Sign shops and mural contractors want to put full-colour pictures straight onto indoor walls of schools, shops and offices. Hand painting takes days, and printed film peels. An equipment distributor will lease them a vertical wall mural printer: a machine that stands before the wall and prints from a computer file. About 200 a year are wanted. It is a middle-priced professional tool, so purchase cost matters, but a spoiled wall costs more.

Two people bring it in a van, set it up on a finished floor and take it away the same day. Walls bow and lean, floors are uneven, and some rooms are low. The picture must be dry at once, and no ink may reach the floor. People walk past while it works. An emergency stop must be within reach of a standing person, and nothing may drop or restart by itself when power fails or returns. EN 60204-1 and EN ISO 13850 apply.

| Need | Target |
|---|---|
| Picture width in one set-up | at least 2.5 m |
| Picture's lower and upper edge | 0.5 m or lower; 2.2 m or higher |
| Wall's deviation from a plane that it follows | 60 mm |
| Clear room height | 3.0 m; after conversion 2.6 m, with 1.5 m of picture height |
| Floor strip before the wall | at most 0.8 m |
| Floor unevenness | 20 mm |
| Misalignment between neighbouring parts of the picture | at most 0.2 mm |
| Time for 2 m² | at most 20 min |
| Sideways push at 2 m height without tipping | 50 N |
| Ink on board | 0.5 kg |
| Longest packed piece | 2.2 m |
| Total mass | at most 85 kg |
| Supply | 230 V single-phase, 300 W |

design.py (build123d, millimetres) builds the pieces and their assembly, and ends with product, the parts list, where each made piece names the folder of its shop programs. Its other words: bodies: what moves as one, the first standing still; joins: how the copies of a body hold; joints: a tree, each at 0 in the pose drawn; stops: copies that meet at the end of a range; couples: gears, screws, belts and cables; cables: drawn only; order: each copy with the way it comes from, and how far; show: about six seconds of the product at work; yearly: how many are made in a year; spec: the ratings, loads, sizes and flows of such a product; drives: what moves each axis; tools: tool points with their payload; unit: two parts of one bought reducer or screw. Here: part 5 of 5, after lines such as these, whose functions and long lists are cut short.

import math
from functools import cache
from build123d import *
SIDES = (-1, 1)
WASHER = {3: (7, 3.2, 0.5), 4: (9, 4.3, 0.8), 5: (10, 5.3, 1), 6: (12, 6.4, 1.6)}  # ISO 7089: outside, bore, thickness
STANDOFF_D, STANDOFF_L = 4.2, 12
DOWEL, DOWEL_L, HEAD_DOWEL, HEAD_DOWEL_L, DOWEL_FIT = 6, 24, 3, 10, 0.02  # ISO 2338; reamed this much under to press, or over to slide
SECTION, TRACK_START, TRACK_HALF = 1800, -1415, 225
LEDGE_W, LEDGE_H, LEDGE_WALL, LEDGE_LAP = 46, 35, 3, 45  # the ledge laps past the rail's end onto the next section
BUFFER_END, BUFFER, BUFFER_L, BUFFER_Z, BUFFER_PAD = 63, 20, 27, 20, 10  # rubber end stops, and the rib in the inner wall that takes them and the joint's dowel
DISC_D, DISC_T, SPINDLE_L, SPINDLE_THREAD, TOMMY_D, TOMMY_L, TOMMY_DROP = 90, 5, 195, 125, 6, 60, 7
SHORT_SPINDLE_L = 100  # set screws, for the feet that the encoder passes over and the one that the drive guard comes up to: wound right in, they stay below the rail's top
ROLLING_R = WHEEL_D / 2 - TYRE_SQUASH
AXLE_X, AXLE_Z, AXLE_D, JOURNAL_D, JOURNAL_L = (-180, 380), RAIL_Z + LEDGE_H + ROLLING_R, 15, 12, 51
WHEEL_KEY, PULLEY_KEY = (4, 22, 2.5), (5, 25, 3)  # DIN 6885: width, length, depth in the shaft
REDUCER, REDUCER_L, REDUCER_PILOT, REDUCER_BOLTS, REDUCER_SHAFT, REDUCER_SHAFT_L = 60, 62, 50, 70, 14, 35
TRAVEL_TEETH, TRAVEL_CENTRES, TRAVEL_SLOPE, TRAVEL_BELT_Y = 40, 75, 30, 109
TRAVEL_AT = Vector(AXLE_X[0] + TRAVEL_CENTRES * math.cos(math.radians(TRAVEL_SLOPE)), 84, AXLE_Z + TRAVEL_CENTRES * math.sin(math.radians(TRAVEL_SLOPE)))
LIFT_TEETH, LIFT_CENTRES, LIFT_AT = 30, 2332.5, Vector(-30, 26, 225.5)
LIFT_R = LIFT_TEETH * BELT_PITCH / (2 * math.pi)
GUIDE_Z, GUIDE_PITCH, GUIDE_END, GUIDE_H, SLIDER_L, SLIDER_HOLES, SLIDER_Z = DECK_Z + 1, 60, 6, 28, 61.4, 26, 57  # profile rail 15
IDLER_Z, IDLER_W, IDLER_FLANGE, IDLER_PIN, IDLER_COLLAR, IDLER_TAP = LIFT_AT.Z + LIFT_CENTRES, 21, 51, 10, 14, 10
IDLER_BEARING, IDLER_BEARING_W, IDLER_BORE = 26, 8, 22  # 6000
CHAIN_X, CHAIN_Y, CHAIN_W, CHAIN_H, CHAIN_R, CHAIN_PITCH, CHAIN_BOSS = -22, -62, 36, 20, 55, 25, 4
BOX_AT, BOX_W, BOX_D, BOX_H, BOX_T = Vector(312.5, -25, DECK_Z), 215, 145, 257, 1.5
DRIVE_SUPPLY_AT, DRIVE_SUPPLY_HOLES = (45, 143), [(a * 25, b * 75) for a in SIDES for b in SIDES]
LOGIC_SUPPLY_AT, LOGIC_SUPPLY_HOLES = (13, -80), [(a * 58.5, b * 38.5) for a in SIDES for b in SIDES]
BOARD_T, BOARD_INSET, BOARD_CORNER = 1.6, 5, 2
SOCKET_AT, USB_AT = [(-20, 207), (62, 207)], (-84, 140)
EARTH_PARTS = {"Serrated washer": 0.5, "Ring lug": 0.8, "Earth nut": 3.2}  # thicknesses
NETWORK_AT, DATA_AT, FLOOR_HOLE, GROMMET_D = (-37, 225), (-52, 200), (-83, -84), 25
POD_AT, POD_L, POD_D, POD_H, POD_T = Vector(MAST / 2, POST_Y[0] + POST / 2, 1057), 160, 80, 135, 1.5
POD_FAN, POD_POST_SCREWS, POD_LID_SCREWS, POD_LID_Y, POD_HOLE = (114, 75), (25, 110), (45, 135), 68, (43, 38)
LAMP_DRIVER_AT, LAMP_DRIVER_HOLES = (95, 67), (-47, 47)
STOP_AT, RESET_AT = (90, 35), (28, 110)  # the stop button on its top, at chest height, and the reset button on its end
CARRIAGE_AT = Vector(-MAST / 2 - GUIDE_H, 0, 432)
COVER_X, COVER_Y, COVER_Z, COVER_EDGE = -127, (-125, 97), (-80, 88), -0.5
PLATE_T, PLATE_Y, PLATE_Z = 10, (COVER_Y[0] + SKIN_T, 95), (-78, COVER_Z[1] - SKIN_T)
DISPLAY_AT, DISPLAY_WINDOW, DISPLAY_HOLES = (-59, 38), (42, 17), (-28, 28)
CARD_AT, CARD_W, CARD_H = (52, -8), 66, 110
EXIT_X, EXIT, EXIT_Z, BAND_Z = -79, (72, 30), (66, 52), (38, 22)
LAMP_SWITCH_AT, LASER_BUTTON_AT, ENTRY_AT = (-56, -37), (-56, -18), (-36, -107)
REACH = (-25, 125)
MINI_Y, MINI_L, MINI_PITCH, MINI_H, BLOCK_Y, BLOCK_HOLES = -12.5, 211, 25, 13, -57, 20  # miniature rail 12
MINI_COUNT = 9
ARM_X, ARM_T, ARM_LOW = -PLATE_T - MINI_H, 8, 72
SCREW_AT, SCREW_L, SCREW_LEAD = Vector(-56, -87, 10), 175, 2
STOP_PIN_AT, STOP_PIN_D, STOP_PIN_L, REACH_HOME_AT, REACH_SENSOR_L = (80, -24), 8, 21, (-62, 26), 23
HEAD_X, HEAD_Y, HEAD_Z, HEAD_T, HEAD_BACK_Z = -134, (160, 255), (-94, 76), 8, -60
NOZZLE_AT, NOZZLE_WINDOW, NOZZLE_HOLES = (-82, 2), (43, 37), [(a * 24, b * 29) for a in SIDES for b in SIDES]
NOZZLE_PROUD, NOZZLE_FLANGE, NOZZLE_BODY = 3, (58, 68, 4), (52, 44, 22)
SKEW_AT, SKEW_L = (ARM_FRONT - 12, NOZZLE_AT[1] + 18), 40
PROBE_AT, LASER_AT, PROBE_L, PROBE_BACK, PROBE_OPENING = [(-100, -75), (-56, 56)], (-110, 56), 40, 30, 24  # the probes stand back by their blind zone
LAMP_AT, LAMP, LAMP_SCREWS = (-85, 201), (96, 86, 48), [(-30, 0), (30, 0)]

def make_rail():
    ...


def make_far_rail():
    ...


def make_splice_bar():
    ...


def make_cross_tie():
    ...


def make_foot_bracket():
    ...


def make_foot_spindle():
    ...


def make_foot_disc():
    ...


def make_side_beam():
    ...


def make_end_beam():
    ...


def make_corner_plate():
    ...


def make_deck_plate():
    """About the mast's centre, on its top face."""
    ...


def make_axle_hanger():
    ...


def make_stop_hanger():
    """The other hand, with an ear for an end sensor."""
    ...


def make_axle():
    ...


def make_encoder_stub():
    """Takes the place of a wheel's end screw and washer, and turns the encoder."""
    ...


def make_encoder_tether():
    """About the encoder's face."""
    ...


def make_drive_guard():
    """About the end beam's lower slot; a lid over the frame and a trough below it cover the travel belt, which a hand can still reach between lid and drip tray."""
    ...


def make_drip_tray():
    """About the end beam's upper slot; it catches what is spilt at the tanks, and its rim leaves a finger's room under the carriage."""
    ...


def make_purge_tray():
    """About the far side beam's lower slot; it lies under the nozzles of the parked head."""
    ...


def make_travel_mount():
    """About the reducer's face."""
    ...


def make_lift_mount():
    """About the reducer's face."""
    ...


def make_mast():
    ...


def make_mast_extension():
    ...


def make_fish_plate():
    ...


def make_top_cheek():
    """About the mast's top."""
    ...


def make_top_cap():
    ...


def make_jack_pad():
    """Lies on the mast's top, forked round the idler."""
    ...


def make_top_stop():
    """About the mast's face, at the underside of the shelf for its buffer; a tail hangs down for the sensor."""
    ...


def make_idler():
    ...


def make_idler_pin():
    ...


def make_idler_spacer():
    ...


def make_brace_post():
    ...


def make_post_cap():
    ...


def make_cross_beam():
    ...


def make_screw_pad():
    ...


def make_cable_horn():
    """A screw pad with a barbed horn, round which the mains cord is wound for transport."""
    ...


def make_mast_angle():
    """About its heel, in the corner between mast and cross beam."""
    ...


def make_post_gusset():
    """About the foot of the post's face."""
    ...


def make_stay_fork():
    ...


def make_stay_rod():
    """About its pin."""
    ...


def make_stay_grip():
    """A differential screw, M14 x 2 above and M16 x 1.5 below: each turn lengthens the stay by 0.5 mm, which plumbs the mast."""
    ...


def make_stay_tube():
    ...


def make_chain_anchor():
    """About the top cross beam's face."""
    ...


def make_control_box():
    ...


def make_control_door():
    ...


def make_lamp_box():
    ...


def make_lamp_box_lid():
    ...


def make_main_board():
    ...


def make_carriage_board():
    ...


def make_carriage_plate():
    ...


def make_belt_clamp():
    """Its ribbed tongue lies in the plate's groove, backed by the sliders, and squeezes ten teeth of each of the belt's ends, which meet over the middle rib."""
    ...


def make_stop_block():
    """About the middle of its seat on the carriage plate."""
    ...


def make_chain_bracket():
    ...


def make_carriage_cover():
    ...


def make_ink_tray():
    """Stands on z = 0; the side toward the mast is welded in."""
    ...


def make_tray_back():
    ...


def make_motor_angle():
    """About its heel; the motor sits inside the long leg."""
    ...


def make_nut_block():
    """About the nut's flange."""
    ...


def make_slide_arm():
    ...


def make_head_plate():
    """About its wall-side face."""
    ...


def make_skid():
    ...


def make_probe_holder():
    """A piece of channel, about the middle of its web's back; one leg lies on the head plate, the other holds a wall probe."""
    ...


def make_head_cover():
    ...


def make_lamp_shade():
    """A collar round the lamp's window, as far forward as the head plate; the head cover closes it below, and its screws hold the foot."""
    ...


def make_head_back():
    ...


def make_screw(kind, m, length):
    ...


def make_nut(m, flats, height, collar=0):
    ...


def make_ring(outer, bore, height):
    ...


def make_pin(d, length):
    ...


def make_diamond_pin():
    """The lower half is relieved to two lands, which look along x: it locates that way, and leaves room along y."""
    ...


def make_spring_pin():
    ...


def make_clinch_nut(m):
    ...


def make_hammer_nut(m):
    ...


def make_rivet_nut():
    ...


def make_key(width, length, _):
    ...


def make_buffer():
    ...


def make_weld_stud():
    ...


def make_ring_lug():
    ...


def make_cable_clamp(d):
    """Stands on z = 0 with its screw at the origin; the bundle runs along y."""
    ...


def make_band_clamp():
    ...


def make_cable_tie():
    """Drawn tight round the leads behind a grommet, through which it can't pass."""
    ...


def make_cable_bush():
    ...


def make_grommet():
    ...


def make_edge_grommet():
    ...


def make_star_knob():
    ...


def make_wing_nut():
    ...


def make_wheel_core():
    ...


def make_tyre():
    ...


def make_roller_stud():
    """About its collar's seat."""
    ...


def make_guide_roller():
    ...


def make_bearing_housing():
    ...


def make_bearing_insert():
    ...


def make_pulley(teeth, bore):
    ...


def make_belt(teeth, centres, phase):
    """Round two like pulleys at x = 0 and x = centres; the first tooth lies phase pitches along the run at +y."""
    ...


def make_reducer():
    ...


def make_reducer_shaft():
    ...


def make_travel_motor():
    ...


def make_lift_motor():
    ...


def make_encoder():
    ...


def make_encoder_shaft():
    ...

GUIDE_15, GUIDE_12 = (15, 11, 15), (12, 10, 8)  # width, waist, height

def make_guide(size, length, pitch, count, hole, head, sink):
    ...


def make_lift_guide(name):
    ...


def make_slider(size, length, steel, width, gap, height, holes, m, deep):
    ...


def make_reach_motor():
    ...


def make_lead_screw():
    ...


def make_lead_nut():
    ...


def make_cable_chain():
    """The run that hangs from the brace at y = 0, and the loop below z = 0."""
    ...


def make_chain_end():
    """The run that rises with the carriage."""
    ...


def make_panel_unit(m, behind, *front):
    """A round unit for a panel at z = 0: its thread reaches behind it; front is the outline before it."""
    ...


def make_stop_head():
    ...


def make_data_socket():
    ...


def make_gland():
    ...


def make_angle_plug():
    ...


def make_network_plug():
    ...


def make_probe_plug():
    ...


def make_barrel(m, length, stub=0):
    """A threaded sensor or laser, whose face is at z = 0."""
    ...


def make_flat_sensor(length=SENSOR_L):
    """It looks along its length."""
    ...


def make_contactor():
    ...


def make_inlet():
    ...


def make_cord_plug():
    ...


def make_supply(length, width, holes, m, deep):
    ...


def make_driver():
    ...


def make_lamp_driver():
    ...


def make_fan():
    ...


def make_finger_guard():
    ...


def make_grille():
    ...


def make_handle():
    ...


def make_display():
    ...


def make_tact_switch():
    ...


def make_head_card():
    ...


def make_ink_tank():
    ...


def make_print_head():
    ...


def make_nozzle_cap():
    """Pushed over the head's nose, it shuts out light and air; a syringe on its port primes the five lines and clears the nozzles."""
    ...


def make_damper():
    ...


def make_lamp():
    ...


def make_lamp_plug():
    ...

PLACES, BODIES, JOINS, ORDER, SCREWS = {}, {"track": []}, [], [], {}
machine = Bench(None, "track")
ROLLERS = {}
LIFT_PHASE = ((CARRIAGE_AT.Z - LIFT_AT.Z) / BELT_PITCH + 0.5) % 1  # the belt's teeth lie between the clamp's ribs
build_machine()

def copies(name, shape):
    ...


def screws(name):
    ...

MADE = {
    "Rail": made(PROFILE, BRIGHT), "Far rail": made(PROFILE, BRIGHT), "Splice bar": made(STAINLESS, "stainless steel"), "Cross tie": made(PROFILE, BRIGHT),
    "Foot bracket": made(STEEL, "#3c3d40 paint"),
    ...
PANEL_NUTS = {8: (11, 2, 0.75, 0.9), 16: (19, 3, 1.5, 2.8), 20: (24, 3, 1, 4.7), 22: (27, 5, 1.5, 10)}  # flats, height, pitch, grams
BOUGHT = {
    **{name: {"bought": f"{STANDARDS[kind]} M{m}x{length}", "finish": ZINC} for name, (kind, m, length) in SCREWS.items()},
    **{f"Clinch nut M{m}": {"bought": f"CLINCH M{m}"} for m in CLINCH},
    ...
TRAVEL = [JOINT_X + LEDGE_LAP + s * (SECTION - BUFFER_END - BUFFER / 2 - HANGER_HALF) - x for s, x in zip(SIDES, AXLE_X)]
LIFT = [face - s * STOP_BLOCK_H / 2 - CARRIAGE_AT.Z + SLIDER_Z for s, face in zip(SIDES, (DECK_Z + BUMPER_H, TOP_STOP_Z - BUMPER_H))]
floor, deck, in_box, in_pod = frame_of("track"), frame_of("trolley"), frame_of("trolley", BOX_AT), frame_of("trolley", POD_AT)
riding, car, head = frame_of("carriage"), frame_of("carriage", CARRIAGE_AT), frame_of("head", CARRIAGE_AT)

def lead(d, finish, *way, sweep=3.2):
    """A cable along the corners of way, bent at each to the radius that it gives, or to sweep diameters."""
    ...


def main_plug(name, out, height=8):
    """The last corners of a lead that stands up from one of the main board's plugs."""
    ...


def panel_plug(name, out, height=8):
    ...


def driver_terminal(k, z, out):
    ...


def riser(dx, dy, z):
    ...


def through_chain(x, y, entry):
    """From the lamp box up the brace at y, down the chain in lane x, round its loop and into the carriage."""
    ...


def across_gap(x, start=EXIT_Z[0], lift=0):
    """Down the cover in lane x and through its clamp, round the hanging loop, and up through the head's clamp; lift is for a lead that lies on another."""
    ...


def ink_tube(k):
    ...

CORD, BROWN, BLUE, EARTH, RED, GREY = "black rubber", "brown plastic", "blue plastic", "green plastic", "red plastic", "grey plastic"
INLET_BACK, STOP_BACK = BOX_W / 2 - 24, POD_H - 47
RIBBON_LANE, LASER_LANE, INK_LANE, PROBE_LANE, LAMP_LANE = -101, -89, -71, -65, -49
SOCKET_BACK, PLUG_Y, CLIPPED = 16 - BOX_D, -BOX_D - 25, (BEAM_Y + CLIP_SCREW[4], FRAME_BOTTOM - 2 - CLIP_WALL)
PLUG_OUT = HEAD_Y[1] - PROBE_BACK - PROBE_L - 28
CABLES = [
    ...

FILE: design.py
    # From the box up the brace and through the chain
    lead(7, CORD, in_box(SOCKET_AT[0][0] + 26, PLUG_Y, SOCKET_AT[0][1]), deck(348, -195, 540), deck(332, -196, 460), deck(314, -194, 375), deck(245, -192, 336), deck(172, -186, 342), deck(105, -118, 380), deck(72, -90, 480),
         riser(4, -3.5, 620), riser(4, -3.5, 1385), *through_chain(CHAIN_X - 10, -36, (3, -4)), car(-82, -92, 52), car(-82, -66, 46), *panel_plug("loom", 82, 11), sweep=8),
    lead(7, CORD, in_box(SOCKET_AT[1][0], PLUG_Y, SOCKET_AT[1][1] - 26), deck(374.5, -195, 495), deck(338, -190, 455), deck(324, -190, 380), deck(250, -190, 346), deck(184, -184, 352), deck(122, -118, 395), deck(82, -88, 490),
         riser(3, 4, 640), riser(3, 4, 1075), in_pod(78, 26, 40), in_pod(62, 20, LAMP_DRIVER_AT[1]), in_pod(62, POD_D - POD_T - 30, LAMP_DRIVER_AT[1]), sweep=8),
    lead(3, CORD, *main_plug("cure", 44, 5)[::-1], in_box(60, DATA_AT[0] + 2.2, DATA_AT[1] + 1.8), in_box(150, DATA_AT[0] + 2.2, DATA_AT[1] + 1.8), deck(535, -115, 558), deck(500, -120, 588), deck(410, -120, 600), deck(360, -120, 628), deck(320, -118, 610),
         deck(200, -110, 610), deck(110, -80, 625), riser(-3.5, 5, 720), riser(-3.5, 5, 1080), in_pod(72, 36, 58), in_pod(72, POD_D - POD_T - 30, 58), sweep=8),
    lead(5, "#b8482a plastic", in_box(22 - BOX_W / 2, *NETWORK_AT), in_box(-55, *NETWORK_AT), in_box(-8, -40, 210), in_box(55, DATA_AT[0] - 1.7, DATA_AT[1]), in_box(148, DATA_AT[0] - 1.7, DATA_AT[1]),
         deck(445, -110, 592.5), deck(300, -135, 592.5), deck(195, -130, 592.5), deck(110, -95, 610), riser(-4, -4.5, 680), riser(-4, -4.5, 1380), *through_chain(CHAIN_X + 4.5, -90, (-4, 4)),
         car(-84, -86, 66), car(-84, CARD_AT[0] - 10, 66), car(-84, CARD_AT[0] - 10, CARD_AT[1] + 41), car(COVER_X + STANDOFF_L + 13, CARD_AT[0] - 10, CARD_AT[1] + 41), sweep=4),
    lead(3, CORD, *driver_terminal(1, 22, 96)[::-1], in_box(10, -64, 182), in_box(58, DATA_AT[0] + 2.2, DATA_AT[1] - 1.8), in_box(146, DATA_AT[0] + 2.2, DATA_AT[1] - 1.8), deck(452, -104, 597), deck(300, -129, 597),
         deck(195, -124, 597), deck(110, -88, 615), riser(-5.5, 0.3, 700), riser(-5.5, 0.3, 1380), *through_chain(CHAIN_X + 10.5, -52, (-4.5, -3)),
         car(-76, -96, 64), car(-78, CARD_AT[0], 64), car(-78, CARD_AT[0], CARD_AT[1] + 41), car(COVER_X + STANDOFF_L + 13, CARD_AT[0], CARD_AT[1] + 41), sweep=5),
    *[lead(1.5, finish, in_pod(POD_FAN[0] + 18 + 2 * pole, -2, POD_FAN[1] + 30), in_pod(POD_FAN[0] + 18 + 2 * pole, 24, POD_FAN[1] + 30), in_pod(118 + 2 * pole, 22, 80), in_pod(80 + 3 * pole, 22, 80), in_pod(80 + 3 * pole, POD_D - POD_T - 30, 78)) for pole, finish in enumerate((RED, CORD))],
    lead(4, GREY, in_pod(62, POD_D - POD_T - 30, 56), in_pod(62, STOP_AT[1] - 5, 56), in_pod(STOP_AT[0] - 3, STOP_AT[1] - 5, 62), in_pod(STOP_AT[0] - 3, STOP_AT[1] - 5, STOP_BACK)),
    lead(3, GREY, in_pod(STOP_AT[0] + 4, STOP_AT[1], STOP_BACK), in_pod(STOP_AT[0] + 4, STOP_AT[1], 76), in_pod(118, 36, 76), in_pod(118, 36, RESET_AT[1]), in_pod(POD_L - 20, *RESET_AT)),
    lead(5, CORD, in_pod(128, POD_D - POD_T - 30, LAMP_DRIVER_AT[1]), in_pod(128, 28, LAMP_DRIVER_AT[1]), in_pod(52, 38, 72), riser(-1, 4.5, 1165), riser(-1, 4.5, 1380), *through_chain(CHAIN_X - 2.5, -44, (3.5, 3.5)),
         car(-88, -102, 42), car(-88, -80, -24), car(LAMP_SWITCH_AT[0], -78, LAMP_SWITCH_AT[1]), car(LAMP_SWITCH_AT[0], COVER_Y[0] + 20, LAMP_SWITCH_AT[1]), sweep=4),
    # In the carriage; the slide's leads are long enough to be plugged in with the cover drawn clear
    lead(3.5, GREY, *panel_plug("motor", 94)[::-1], car(-94, -92, -70), car(-94, -118, -70), car(-94, -115, 52), car(SCREW_AT.X, -115, 52), car(SCREW_AT.X, -115, SCREW_AT.Z + 27)),
    lead(3.5, GREY, *panel_plug("card", 88, 11)[::-1], car(-88, CARD_AT[0] + 10, 10), car(-88, CARD_AT[0] + 10, CARD_AT[1] + 41), car(COVER_X + STANDOFF_L + 13, CARD_AT[0] + 10, CARD_AT[1] + 41)),
    lead(3, GREY, *panel_plug("display", 94)[::-1], car(-94, DISPLAY_AT[0] + 15, DISPLAY_AT[1]), car(COVER_X + STANDOFF_L + BOARD_T, DISPLAY_AT[0] + 15, DISPLAY_AT[1])),
    lead(2.5, CORD, car(-PLATE_T - 5, REACH_HOME_AT[0] - REACH_SENSOR_L / 2, REACH_HOME_AT[1]), car(-20, -80, REACH_HOME_AT[1]), car(-20, -120, REACH_HOME_AT[1]), car(-20, -120, 74),
         car(-92, -116, 74), car(-92, -30, 44), *panel_plug("home", 92)),
    lead(2.5, CORD, *panel_plug("laser", 90)[::-1], car(-80, -70, -28), car(LASER_BUTTON_AT[0], -96, LASER_BUTTON_AT[1]), car(LASER_BUTTON_AT[0], COVER_Y[0] + 14, LASER_BUTTON_AT[1])),
    # To the head
    lead(2.5, CORD, car(LASER_BUTTON_AT[0] - 1.5, COVER_Y[0] + 14, LASER_BUTTON_AT[1]), car(LASER_BUTTON_AT[0] - 1.5, -96, LASER_BUTTON_AT[1] - 2), car(-78, -60, -22), car(LASER_LANE, 68, -22),
         car(LASER_LANE, 68, EXIT_Z[0]), *across_gap(LASER_LANE), head(LASER_LANE, PLUG_OUT, 60), head(LASER_AT[0], 196, LASER_AT[1]), head(LASER_AT[0], HEAD_Y[1] - 43, LASER_AT[1])),
    lead(4, CORD, *panel_plug("lower probe", 82)[::-1], car(-82, 14, 56), car(PROBE_LANE, 70, EXIT_Z[0]), *across_gap(PROBE_LANE), head(PROBE_LANE - 1, PLUG_OUT, 47), head(PROBE_LANE - 1, 182, 47),
         head(-60, 182, PROBE_AT[0][1]), head(-60, PLUG_OUT, PROBE_AT[0][1]), head(PROBE_AT[0][0] + 14, PLUG_OUT, PROBE_AT[0][1]), sweep=3),
    lead(4, CORD, *panel_plug("upper probe", 87)[::-1], car(-87, 6, 50), car(PROBE_AT[1][0], 60, EXIT_Z[0]), *across_gap(PROBE_AT[1][0]), head(PROBE_AT[1][0], PLUG_OUT, PROBE_AT[1][1] - 14)),
    lead(5, CORD, car(LAMP_SWITCH_AT[0], COVER_Y[0] + 20, LAMP_SWITCH_AT[1] - 3), car(LAMP_SWITCH_AT[0], -76, LAMP_SWITCH_AT[1] - 3), car(-82, -40, -40), car(-82, -30, 74), car(LAMP_LANE, 40, 74), car(LAMP_LANE, 70, EXIT_Z[0]),
         *across_gap(LAMP_LANE), head(LAMP_LANE, 156, 32), head(-41, 154, 50), head(-41, 152, 74), head(-26, 150, 98), head(-24, 215, 132), head(-70, 222, 132), head(LAMP_AT[0] - 12, 212, 146),
         head(LAMP_AT[0] - 12, LAMP_AT[1] - 13, HEAD_Z[1] + LAMP[2] + 7)),
    *[lead(1, GREY, car(COVER_X + STANDOFF_L + 7, CARD_AT[0], CARD_AT[1] - 38 + s), car(-93 - s, CARD_AT[0], CARD_AT[1] - 38 + s), car(-93 - s, CARD_AT[0], 62 + s), car(RIBBON_LANE, 80, 62 + s), *across_gap(RIBBON_LANE, 62 + s, s),
           head(RIBBON_LANE, PLUG_OUT - s, 48 + s), head(RIBBON_LANE, 174 + s, 48 + s), head(RIBBON_LANE, 174 + s, s - 32), head(NOZZLE_AT[0], 232 - 4 * s, s - 32), head(NOZZLE_AT[0], 232 - 4 * s, NOZZLE_AT[1] - NOZZLE_BODY[1] / 2), sweep=8) for s in SIDES],
    *[ink_tube(k) for k in range(5)],
]

if __name__ == "__main__":
    assembly = Compound(children=[
        *copies("Rail", make_rail()),  # Rail
        *copies("Far rail", make_far_rail()),  # Far rail
        *copies("Splice bar", make_splice_bar()),  # Splice bar
        *copies("Cross tie", make_cross_tie()),  # Cross tie
        *copies("Foot bracket", make_foot_bracket()),  # Foot bracket
        *copies("Foot spindle", make_foot_spindle()),  # Foot spindle
        *copies("Foot disc", make_foot_disc()),  # Foot disc
        *copies("Side beam", make_side_beam()),  # Side beam
        *copies("End beam", make_end_beam()),  # End beam
        *copies("Corner plate", make_corner_plate()),  # Corner plate
        *copies("Deck plate", make_deck_plate()),  # Deck plate
        *copies("Axle hanger", make_axle_hanger()),  # Axle hanger
        *copies("Stop hanger", make_stop_hanger()),  # Stop hanger
        *copies("Axle", make_axle()),  # Axle
        *copies("Encoder stub", make_encoder_stub()),  # Encoder stub
        *copies("Encoder tether", make_encoder_tether()),  # Encoder tether
        *copies("Drive guard", make_drive_guard()),  # Drive guard
        *copies("Drip tray", make_drip_tray()),  # Drip tray
        *copies("Purge tray", make_purge_tray()),  # Purge tray
        *copies("Travel mount", make_travel_mount()),  # Travel mount
        *copies("Lift mount", make_lift_mount()),  # Lift mount
        *copies("Mast", make_mast()),  # Mast
        *copies("Mast extension", make_mast_extension()),  # Mast extension
        *copies("Fish plate", make_fish_plate()),  # Fish plate
        *copies("Top cheek", make_top_cheek()),  # Top cheek
        *copies("Top cap", make_top_cap()),  # Top cap
        *copies("Jack pad", make_jack_pad()),  # Jack pad
        *copies("Top stop", make_top_stop()),  # Top stop
        *copies("Idler", make_idler()),  # Idler
        *copies("Idler pin", make_idler_pin()),  # Idler pin
        *copies("Idler spacer", make_idler_spacer()),  # Idler spacer
        *copies("Brace post", make_brace_post()),  # Brace post
        *copies("Post cap", make_post_cap()),  # Post cap
        *copies("Cross beam", make_cross_beam()),  # Cross beam
        *copies("Screw pad", make_screw_pad()),  # Screw pad
        *copies("Cable horn", make_cable_horn()),  # Cable horn
        *copies("Mast angle", make_mast_angle()),  # Mast angle
        *copies("Post gusset", make_post_gusset()),  # Post gusset
        *copies("Stay fork", make_stay_fork()),  # Stay fork
        *copies("Stay rod", make_stay_rod()),  # Stay rod
        *copies("Stay grip", make_stay_grip()),  # Stay grip
        *copies("Stay tube", make_stay_tube()),  # Stay tube
        *copies("Chain anchor", make_chain_anchor()),  # Chain anchor
        *copies("Control box", make_control_box()),  # Control box
        *copies("Control door", make_control_door()),  # Control door
        *copies("Lamp box", make_lamp_box()),  # Lamp box
        *copies("Lamp box lid", make_lamp_box_lid()),  # Lamp box lid
        *copies("Main board", make_main_board()),  # Main board
        *copies("Carriage board", make_carriage_board()),  # Carriage board
        *copies("Carriage plate", make_carriage_plate()),  # Carriage plate
        *copies("Belt clamp", make_belt_clamp()),  # Belt clamp
        *copies("Stop block", make_stop_block()),  # Stop block
        *copies("Chain bracket", make_chain_bracket()),  # Chain bracket
        *copies("Carriage cover", make_carriage_cover()),  # Carriage cover
        *copies("Ink tray", make_ink_tray()),  # Ink tray
        *copies("Tray back", make_tray_back()),  # Tray back
        *copies("Motor angle", make_motor_angle()),  # Motor angle
        *copies("Nut block", make_nut_block()),  # Nut block
        *copies("Slide arm", make_slide_arm()),  # Slide arm
        *copies("Head plate", make_head_plate()),  # Head plate
        *copies("Probe holder", make_probe_holder()),  # Probe holder
        *copies("Head cover", make_head_cover()),  # Head cover
        *copies("Lamp shade", make_lamp_shade()),  # Lamp shade
        *copies("Head back", make_head_back()),  # Head back
        *copies("Skid", make_skid()),  # Skid
        *copies("Clinch nut M3", make_clinch_nut(3)),  # Clinch nut M3
        *copies("Clinch nut M4", make_clinch_nut(4)),  # Clinch nut M4
        *copies("Clinch nut M6", make_clinch_nut(6)),  # Clinch nut M6

        *copies("Panel nut M8", make_nut(8, *PANEL_NUTS[8][:2])),  # Panel nut M8
        *copies("Panel nut M16", make_nut(16, *PANEL_NUTS[16][:2])),  # Panel nut M16
        *copies("Panel nut M20", make_nut(20, *PANEL_NUTS[20][:2])),  # Panel nut M20
        *copies("Panel nut M22", make_nut(22, *PANEL_NUTS[22][:2])),  # Panel nut M22
        *copies("Hammer nut M3", make_hammer_nut(3)),  # Hammer nut M3
        *copies("Hammer nut M5", make_hammer_nut(5)),  # Hammer nut M5
        *copies("Hammer nut M6", make_hammer_nut(6)),  # Hammer nut M6
        *copies("Washer M3", make_ring(*WASHER[3])),  # Washer M3
        *copies("Washer M4", make_ring(*WASHER[4])),  # Washer M4
        *copies("Washer M5", make_ring(*WASHER[5])),  # Washer M5
        *copies("Washer M6", make_ring(*WASHER[6])),  # Washer M6
        *copies("Nyloc nut M6", make_nut(6, 10, 5.2, 1.8)),  # Nyloc nut M6
        *copies("Cable clamp 4", make_cable_clamp(4)),  # Cable clamp 4
        *copies("Cable clamp 20", make_cable_clamp(20)),  # Cable clamp 20
        *copies("Cable tie", make_cable_tie()),  # Cable tie
        *copies("Band clamp", make_band_clamp()),  # Band clamp
        *copies("Earth stud", make_weld_stud()),  # Earth stud
        *copies("Skew screw", make_screw("Cap", 3, SKEW_L)),  # Skew screw
        *copies("Serrated washer", make_ring(8, 4.3, EARTH_PARTS["Serrated washer"])),  # Serrated washer
        *copies("Ring lug", make_ring_lug()),  # Ring lug
        *copies("Heavy washer M3", make_ring(9, 3.2, 1)),  # Heavy washer M3
        *copies("Gland nut", make_nut(16, 22, 5)),  # Gland nut
        *copies("Rivet nut", make_rivet_nut()),  # Rivet nut
        *copies("Weld nut", make_nut(12, 19, 10)),  # Weld nut
        *copies("Lock nut M12", make_nut(12, 18, 6)),  # Lock nut M12
        *copies("Lock nut M6", make_nut(6, 10, 3.2)),  # Lock nut M6
        *copies("Lock nut M16", make_nut(16, 24, 8)),  # Lock nut M16
        *copies("Earth nut", make_nut(4, 7, EARTH_PARTS["Earth nut"])),  # Earth nut
        *copies("Fan nut", make_nut(4, 7, 3.2)),  # Fan nut
        *copies("Lock nut M3", make_nut(3, 5.5, 2.4)),  # Lock nut M3
        *copies("Short spindle", make_screw("Set", 12, SHORT_SPINDLE_L)),  # Short spindle
        *copies("Dowel", make_pin(DOWEL, DOWEL_L)),  # Dowel
        *copies("Diamond pin", make_diamond_pin()),  # Diamond pin
        *copies("Head dowel", make_pin(HEAD_DOWEL, HEAD_DOWEL_L)),  # Head dowel
        *copies("Spring pin", make_spring_pin()),  # Spring pin
        *copies("Standoff", make_ring(STANDOFF_D, 3, STANDOFF_L)),  # Standoff
        *copies("Probe nut", make_nut(18, 24, 4)),  # Probe nut
        *copies("Laser nut", make_nut(12, 17, 4)),  # Laser nut
        *copies("Tommy bar", make_pin(TOMMY_D, TOMMY_L)),  # Tommy bar
        *copies("Wheel washer", make_ring(17, 6.4, 3)),  # Wheel washer
        *copies("Wheel key", make_key(*WHEEL_KEY)),  # Wheel key
        *copies("Pulley key", make_key(*PULLEY_KEY)),  # Pulley key
        *copies("Stop sleeve", make_ring(STOP_PIN_D, 4.3, STOP_PIN_L)),  # Stop sleeve
        *copies("End buffer", make_ring(BUFFER, 8.1, BUFFER_L)),  # End buffer
        *copies("Lift buffer", make_buffer()),  # Lift buffer
        *copies("Grommet", make_grommet()),  # Grommet
        *copies("Cable bush", make_cable_bush()),  # Cable bush
        *copies("Edge grommet", make_edge_grommet()),  # Edge grommet
        *copies("Star knob", make_star_knob()),  # Star knob
        *copies("Wing nut", make_wing_nut()),  # Wing nut
        *copies("Handle", make_handle()),  # Handle
        *copies("Wheel core", make_wheel_core()),  # Wheel core
        *copies("Tyre", make_tyre()),  # Tyre
        *copies("Roller stud", make_roller_stud()),  # Roller stud
        *copies("Guide roller", make_guide_roller()),  # Guide roller
        *copies("Bearing housing", make_bearing_housing()),  # Bearing housing
        *copies("Bearing insert", make_bearing_insert()),  # Bearing insert
        *copies("Idler bearing outer", make_ring(IDLER_BEARING, 15.2, IDLER_BEARING_W)),  # Idler bearing outer
        *copies("Idler bearing inner", make_ring(15.1, IDLER_PIN, IDLER_BEARING_W)),  # Idler bearing inner
        *copies("Axle pulley", make_pulley(TRAVEL_TEETH, AXLE_D)),  # Axle pulley
        *copies("Travel pulley", make_pulley(TRAVEL_TEETH, REDUCER_SHAFT)),  # Travel pulley
        *copies("Lift pulley", make_pulley(LIFT_TEETH, REDUCER_SHAFT)),  # Lift pulley
        *copies("Travel belt", make_belt(TRAVEL_TEETH, TRAVEL_CENTRES, 0)),  # Travel belt
        *copies("Lift belt", make_belt(LIFT_TEETH, LIFT_CENTRES, LIFT_PHASE)),  # Lift belt
        *copies("Travel reducer", make_reducer()),  # Travel reducer
        *copies("Lift reducer", make_reducer()),  # Lift reducer
        *copies("Travel motor", make_travel_motor()),  # Travel motor
        *copies("Travel shaft", make_reducer_shaft()),  # Travel shaft
        *copies("Lift motor", make_lift_motor()),  # Lift motor
        *copies("Lift shaft", make_reducer_shaft()),  # Lift shaft
        *copies("Encoder", make_encoder()),  # Encoder
        *copies("Encoder shaft", make_encoder_shaft()),  # Encoder shaft
        *copies("Lift guide", make_lift_guide("Lift guide")),  # Lift guide
        *copies("Extension guide", make_lift_guide("Extension guide")),  # Extension guide
        *copies("Lift slider", make_slider(GUIDE_15, SLIDER_L, 39.4, 34, 4.3, GUIDE_H, SLIDER_HOLES, 4, 5)),  # Lift slider
        *copies("Reach guide", make_guide(GUIDE_12, MINI_L, MINI_PITCH, MINI_COUNT, 3.5, 6, 4.5)),  # Reach guide
        *copies("Reach slider", make_slider(GUIDE_12, 45.4, 32.4, 27, 3, MINI_H, BLOCK_HOLES, 3, 3.5)),  # Reach slider
        *copies("Reach motor", make_reach_motor()),  # Reach motor
        *copies("Lead screw", make_lead_screw()),  # Lead screw
        *copies("Lead nut", make_lead_nut()),  # Lead nut
        *copies("Cable chain", make_cable_chain()),  # Cable chain
        *copies("Chain end", make_chain_end()),  # Chain end
        *copies("Drive supply", make_supply(215, 115, [(z, x) for x, z in DRIVE_SUPPLY_HOLES], 4, 4)),  # Drive supply
        *copies("Logic supply", make_supply(159, 97, LOGIC_SUPPLY_HOLES, 3, 2)),  # Logic supply
        *copies("Travel driver", make_driver()),  # Travel driver
        *copies("Lift driver", make_driver()),  # Lift driver
        *copies("Lamp driver", make_lamp_driver()),  # Lamp driver
        *copies("Fan", make_fan()),  # Fan
        *copies("Finger guard", make_finger_guard()),  # Finger guard
        *copies("Grille", make_grille()),  # Grille
        *copies("Mains inlet", make_inlet()),  # Mains inlet
        *copies("Cord plug", make_cord_plug()),  # Cord plug
        *copies("Stop button", make_panel_unit(22, 47, (14.75, 0), (14.75, 11))),  # Stop button
        *copies("Stop button head", make_stop_head()),  # Stop button head
        *copies("Reset button", make_panel_unit(16, 20, (9, 0), (9, 3), (7, 3), (7, 5))),  # Reset button
        *copies("Contactor", make_contactor()),  # Contactor
        *copies("Network socket", make_panel_unit(20, 22, (13, 0), (13, 2.5), (10, 2.5), (10, 11))),  # Network socket
        *copies("Network plug", make_network_plug()),  # Network plug
        *copies("Data gland", make_gland()),  # Data gland
        *copies("Data socket", make_data_socket()),  # Data socket
        *copies("Round socket", make_panel_unit(20, 16, (16, 0), (16, 2.5), (10, 2.5), (10, 11))),  # Round socket
        *copies("Round plug", make_angle_plug()),  # Round plug
        *copies("Home sensor", make_flat_sensor()),  # Home sensor
        *copies("Limit sensor", make_flat_sensor()),  # Limit sensor
        *copies("Reach sensor", make_flat_sensor(REACH_SENSOR_L)),  # Reach sensor
        *copies("Lamp switch", make_panel_unit(16, 20, (11, 0), (11, 2), (8, 3), (7, 6))),  # Lamp switch
        *copies("Laser button", make_panel_unit(8, 14, (5.5, 0), (5.5, 2), (3.5, 2), (3.5, 5))),  # Laser button
        *copies("Display", make_display()),  # Display
        *copies("Key", make_tact_switch()),  # Key
        *copies("Head card", make_head_card()),  # Head card
        *copies("Ink tank", make_ink_tank()),  # Ink tank
        *copies("Black ink tank", make_ink_tank()),  # Black ink tank
        *copies("Print head", make_print_head()),  # Print head
        *copies("Nozzle cap", make_nozzle_cap()),  # Nozzle cap
        *copies("Damper", make_damper()),  # Damper
        *copies("Wall probe", make_barrel(18, PROBE_L, 8)),  # Wall probe
        *copies("Probe plug", make_probe_plug()),  # Probe plug
        *copies("Cross laser", make_barrel(12, 42)),  # Cross laser
        *copies("UV lamp", make_lamp()),  # UV lamp
        *copies("Lamp plug", make_lamp_plug()),  # Lamp plug
        *screws("Button screw M3x4"),  # Button screw M3x4
        *screws("Button screw M3x6"),  # Button screw M3x6
        *screws("Button screw M3x12"),  # Button screw M3x12
        *screws("Button screw M3x16"),  # Button screw M3x16
        *screws("Button screw M4x6"),  # Button screw M4x6
        *screws("Button screw M4x8"),  # Button screw M4x8
        *screws("Button screw M4x12"),  # Button screw M4x12
        *screws("Button screw M4x30"),  # Button screw M4x30
        *screws("Button screw M4x35"),  # Button screw M4x35
        *screws("Button screw M5x10"),  # Button screw M5x10
        *screws("Button screw M5x12"),  # Button screw M5x12
        *screws("Button screw M6x8"),  # Button screw M6x8
        *screws("Button screw M6x10"),  # Button screw M6x10
        *screws("Button screw M6x12"),  # Button screw M6x12
        *screws("Button screw M6x16"),  # Button screw M6x16
        *screws("Button screw M6x20"),  # Button screw M6x20
        *screws("Button screw M8x12"),  # Button screw M8x12
        *screws("Button screw M8x20"),  # Button screw M8x20
        *screws("Button screw M8x60"),  # Button screw M8x60
        *screws("Cap screw M3x8"),  # Cap screw M3x8
        *screws("Cap screw M3x10"),  # Cap screw M3x10
        *screws("Cap screw M3x12"),  # Cap screw M3x12
        *screws("Cap screw M4x10"),  # Cap screw M4x10
        *screws("Cap screw M4x12"),  # Cap screw M4x12
        *screws("Cap screw M4x16"),  # Cap screw M4x16
        *screws("Cap screw M4x30"),  # Cap screw M4x30
        *screws("Cap screw M4x45"),  # Cap screw M4x45
        *screws("Cap screw M5x14"),  # Cap screw M5x14
        *screws("Cap screw M6x14"),  # Cap screw M6x14
        *screws("Cap screw M6x16"),  # Cap screw M6x16
        *screws("Cap screw M6x20"),  # Cap screw M6x20
        *screws("Cap screw M6x25"),  # Cap screw M6x25
        *screws("Cap screw M6x40"),  # Cap screw M6x40
        *screws("Cap screw M8x25"),  # Cap screw M8x25
        *screws("Cap screw M8x35"),  # Cap screw M8x35
        *screws("Hex screw M6x70"),  # Hex screw M6x70
        *screws("Set screw M3x5"),  # Set screw M3x5
        *screws("Set screw M4x5"),  # Set screw M4x5
        *screws("Set screw M5x6"),  # Set screw M5x6
        *screws("Set screw M5x10"),  # Set screw M5x10
        *screws("Sunk screw M3x8"),  # Sunk screw M3x8
        *screws("Sunk screw M3x10"),  # Sunk screw M3x10
        *screws("Sunk screw M4x12"),  # Sunk screw M4x12
        *screws("Sunk screw M4x16"),  # Sunk screw M4x16
    ])

product = {
    "name": "Vertical wall mural printer",
    "yearly": 200,
    "pieces": {**{name: {"folder": name.lower().replace(" ", "_"), **piece} for name, piece in MADE.items()}, **BOUGHT},
    "bodies": BODIES,
    "joins": JOINS,
    "joints": [
        {"name": "travel", "type": "slide", "on": "track", "moves": "trolley", "at": [0, 0, AXLE_Z], "axis": [1, 0, 0], "range": TRAVEL},
        *[{"name": name, "type": "hinge", "on": "trolley", "moves": name, "at": [x, 0, AXLE_Z], "axis": [0, 1, 0]} for name, x in zip(("front axle", "rear axle"), AXLE_X)],
        *[{"name": name, "type": "hinge", "on": "trolley", "moves": name, "at": at, "axis": [0, 0, 1]} for name, at in ROLLERS.items()],
        {"name": "travel shaft", "type": "hinge", "on": "trolley", "moves": "travel shaft", "at": TRAVEL_AT, "axis": [0, 1, 0]},
        {"name": "lift", "type": "slide", "on": "trolley", "moves": "carriage", "at": CARRIAGE_AT, "axis": [0, 0, 1], "range": LIFT},
        {"name": "lift shaft", "type": "hinge", "on": "trolley", "moves": "lift shaft", "at": LIFT_AT, "axis": [0, 1, 0]},
        {"name": "idler", "type": "hinge", "on": "trolley", "moves": "idler", "at": [LIFT_AT.X, 0, IDLER_Z], "axis": [0, 1, 0]},
        {"name": "reach", "type": "slide", "on": "carriage", "moves": "head", "at": CARRIAGE_AT + Vector(ARM_X, BLOCK_Y, 0), "axis": [0, 1, 0], "range": REACH},
        {"name": "reach screw", "type": "hinge", "on": "carriage", "moves": "reach screw", "at": CARRIAGE_AT + SCREW_AT, "axis": [0, 1, 0]},
    ],
    "stops": [
        {"joint": "travel", "at": TRAVEL[0], "between": ["Stop hanger-1", "End buffer-2"]}, {"joint": "travel", "at": TRAVEL[1], "between": ["Stop hanger-2", "End buffer-3"]},
        *[{"joint": "lift", "at": at, "between": ["Stop block-1", f"Lift buffer-{k}"]} for k, at in enumerate(LIFT, 1)],
        *[{"joint": "reach", "at": at, "between": ["Slide arm-1", "Stop sleeve-1"]} for at in REACH],
    ],
    "couples": [
        {"follows": "front axle", "drive": "travel", "ratio": math.degrees(1 / ROLLING_R), "between": ["Tyre-1", "Rail-1"], "friction": True},
        {"follows": "rear axle", "drive": "travel", "ratio": math.degrees(1 / ROLLING_R), "between": ["Tyre-3", "Rail-1"], "friction": True},
        {"follows": "travel shaft", "drive": "front axle", "between": ["Travel pulley-1", "Axle pulley-1"], "belt": "Travel belt-1"},
        {"follows": "lift shaft", "drive": "lift", "ratio": math.degrees(1 / LIFT_R), "between": ["Lift pulley-1", "Belt clamp-1"], "belt": "Lift belt-1"},
        {"follows": "idler", "drive": "lift shaft", "between": ["Idler-1", "Lift pulley-1"], "belt": "Lift belt-1"},
        {"follows": "reach screw", "drive": "reach", "ratio": -360 / SCREW_LEAD, "between": ["Lead screw-1", "Lead nut-1"], "unit": True},
    ],
    "drives": [
        {"joint": "travel", "by": ["Travel reducer-1", "Travel shaft-1"], "rated": 110, "peak": 165, "speed": 100},  # the driven tyres' grip limits it, not the motor
        {"joint": "lift", "by": ["Lift reducer-1", "Lift shaft-1"], "rated": 125, "peak": 375, "speed": 800, "brake": True},  # empty, on the way up; it prints at 500
        {"joint": "reach", "by": ["Reach motor-1", "Lead screw-1"], "rated": 120, "peak": 180, "speed": 20},
    ],
    "tools": [{"on": "Print head-1", "at": CARRIAGE_AT + Vector(NOZZLE_AT[0], HEAD_Y[1] + NOZZLE_PROUD, NOZZLE_AT[1]), "payload_kg": 0.5}],
    "cables": CABLES,
    "order": ORDER,
    "show": [
        {"move": {"reach": 80, "travel": -300}, "seconds": 1},
        {"move": {"lift": 1900}, "seconds": 1.8},
        {"move": {"travel": -270}, "seconds": 0.3},
        {"move": {"lift": 0}, "seconds": 1.8},
        {"move": {"reach": -20, "travel": 1100}, "seconds": 1.4},
        {"move": {"reach": 0, "travel": 0}, "seconds": 1.1},
    ],
    "spec": {"grams": 65000, "volts": 230, "watts": 300, "size": [2 * SECTION + LEDGE_LAP + DOWEL_L / 2, None, 2600]},
}
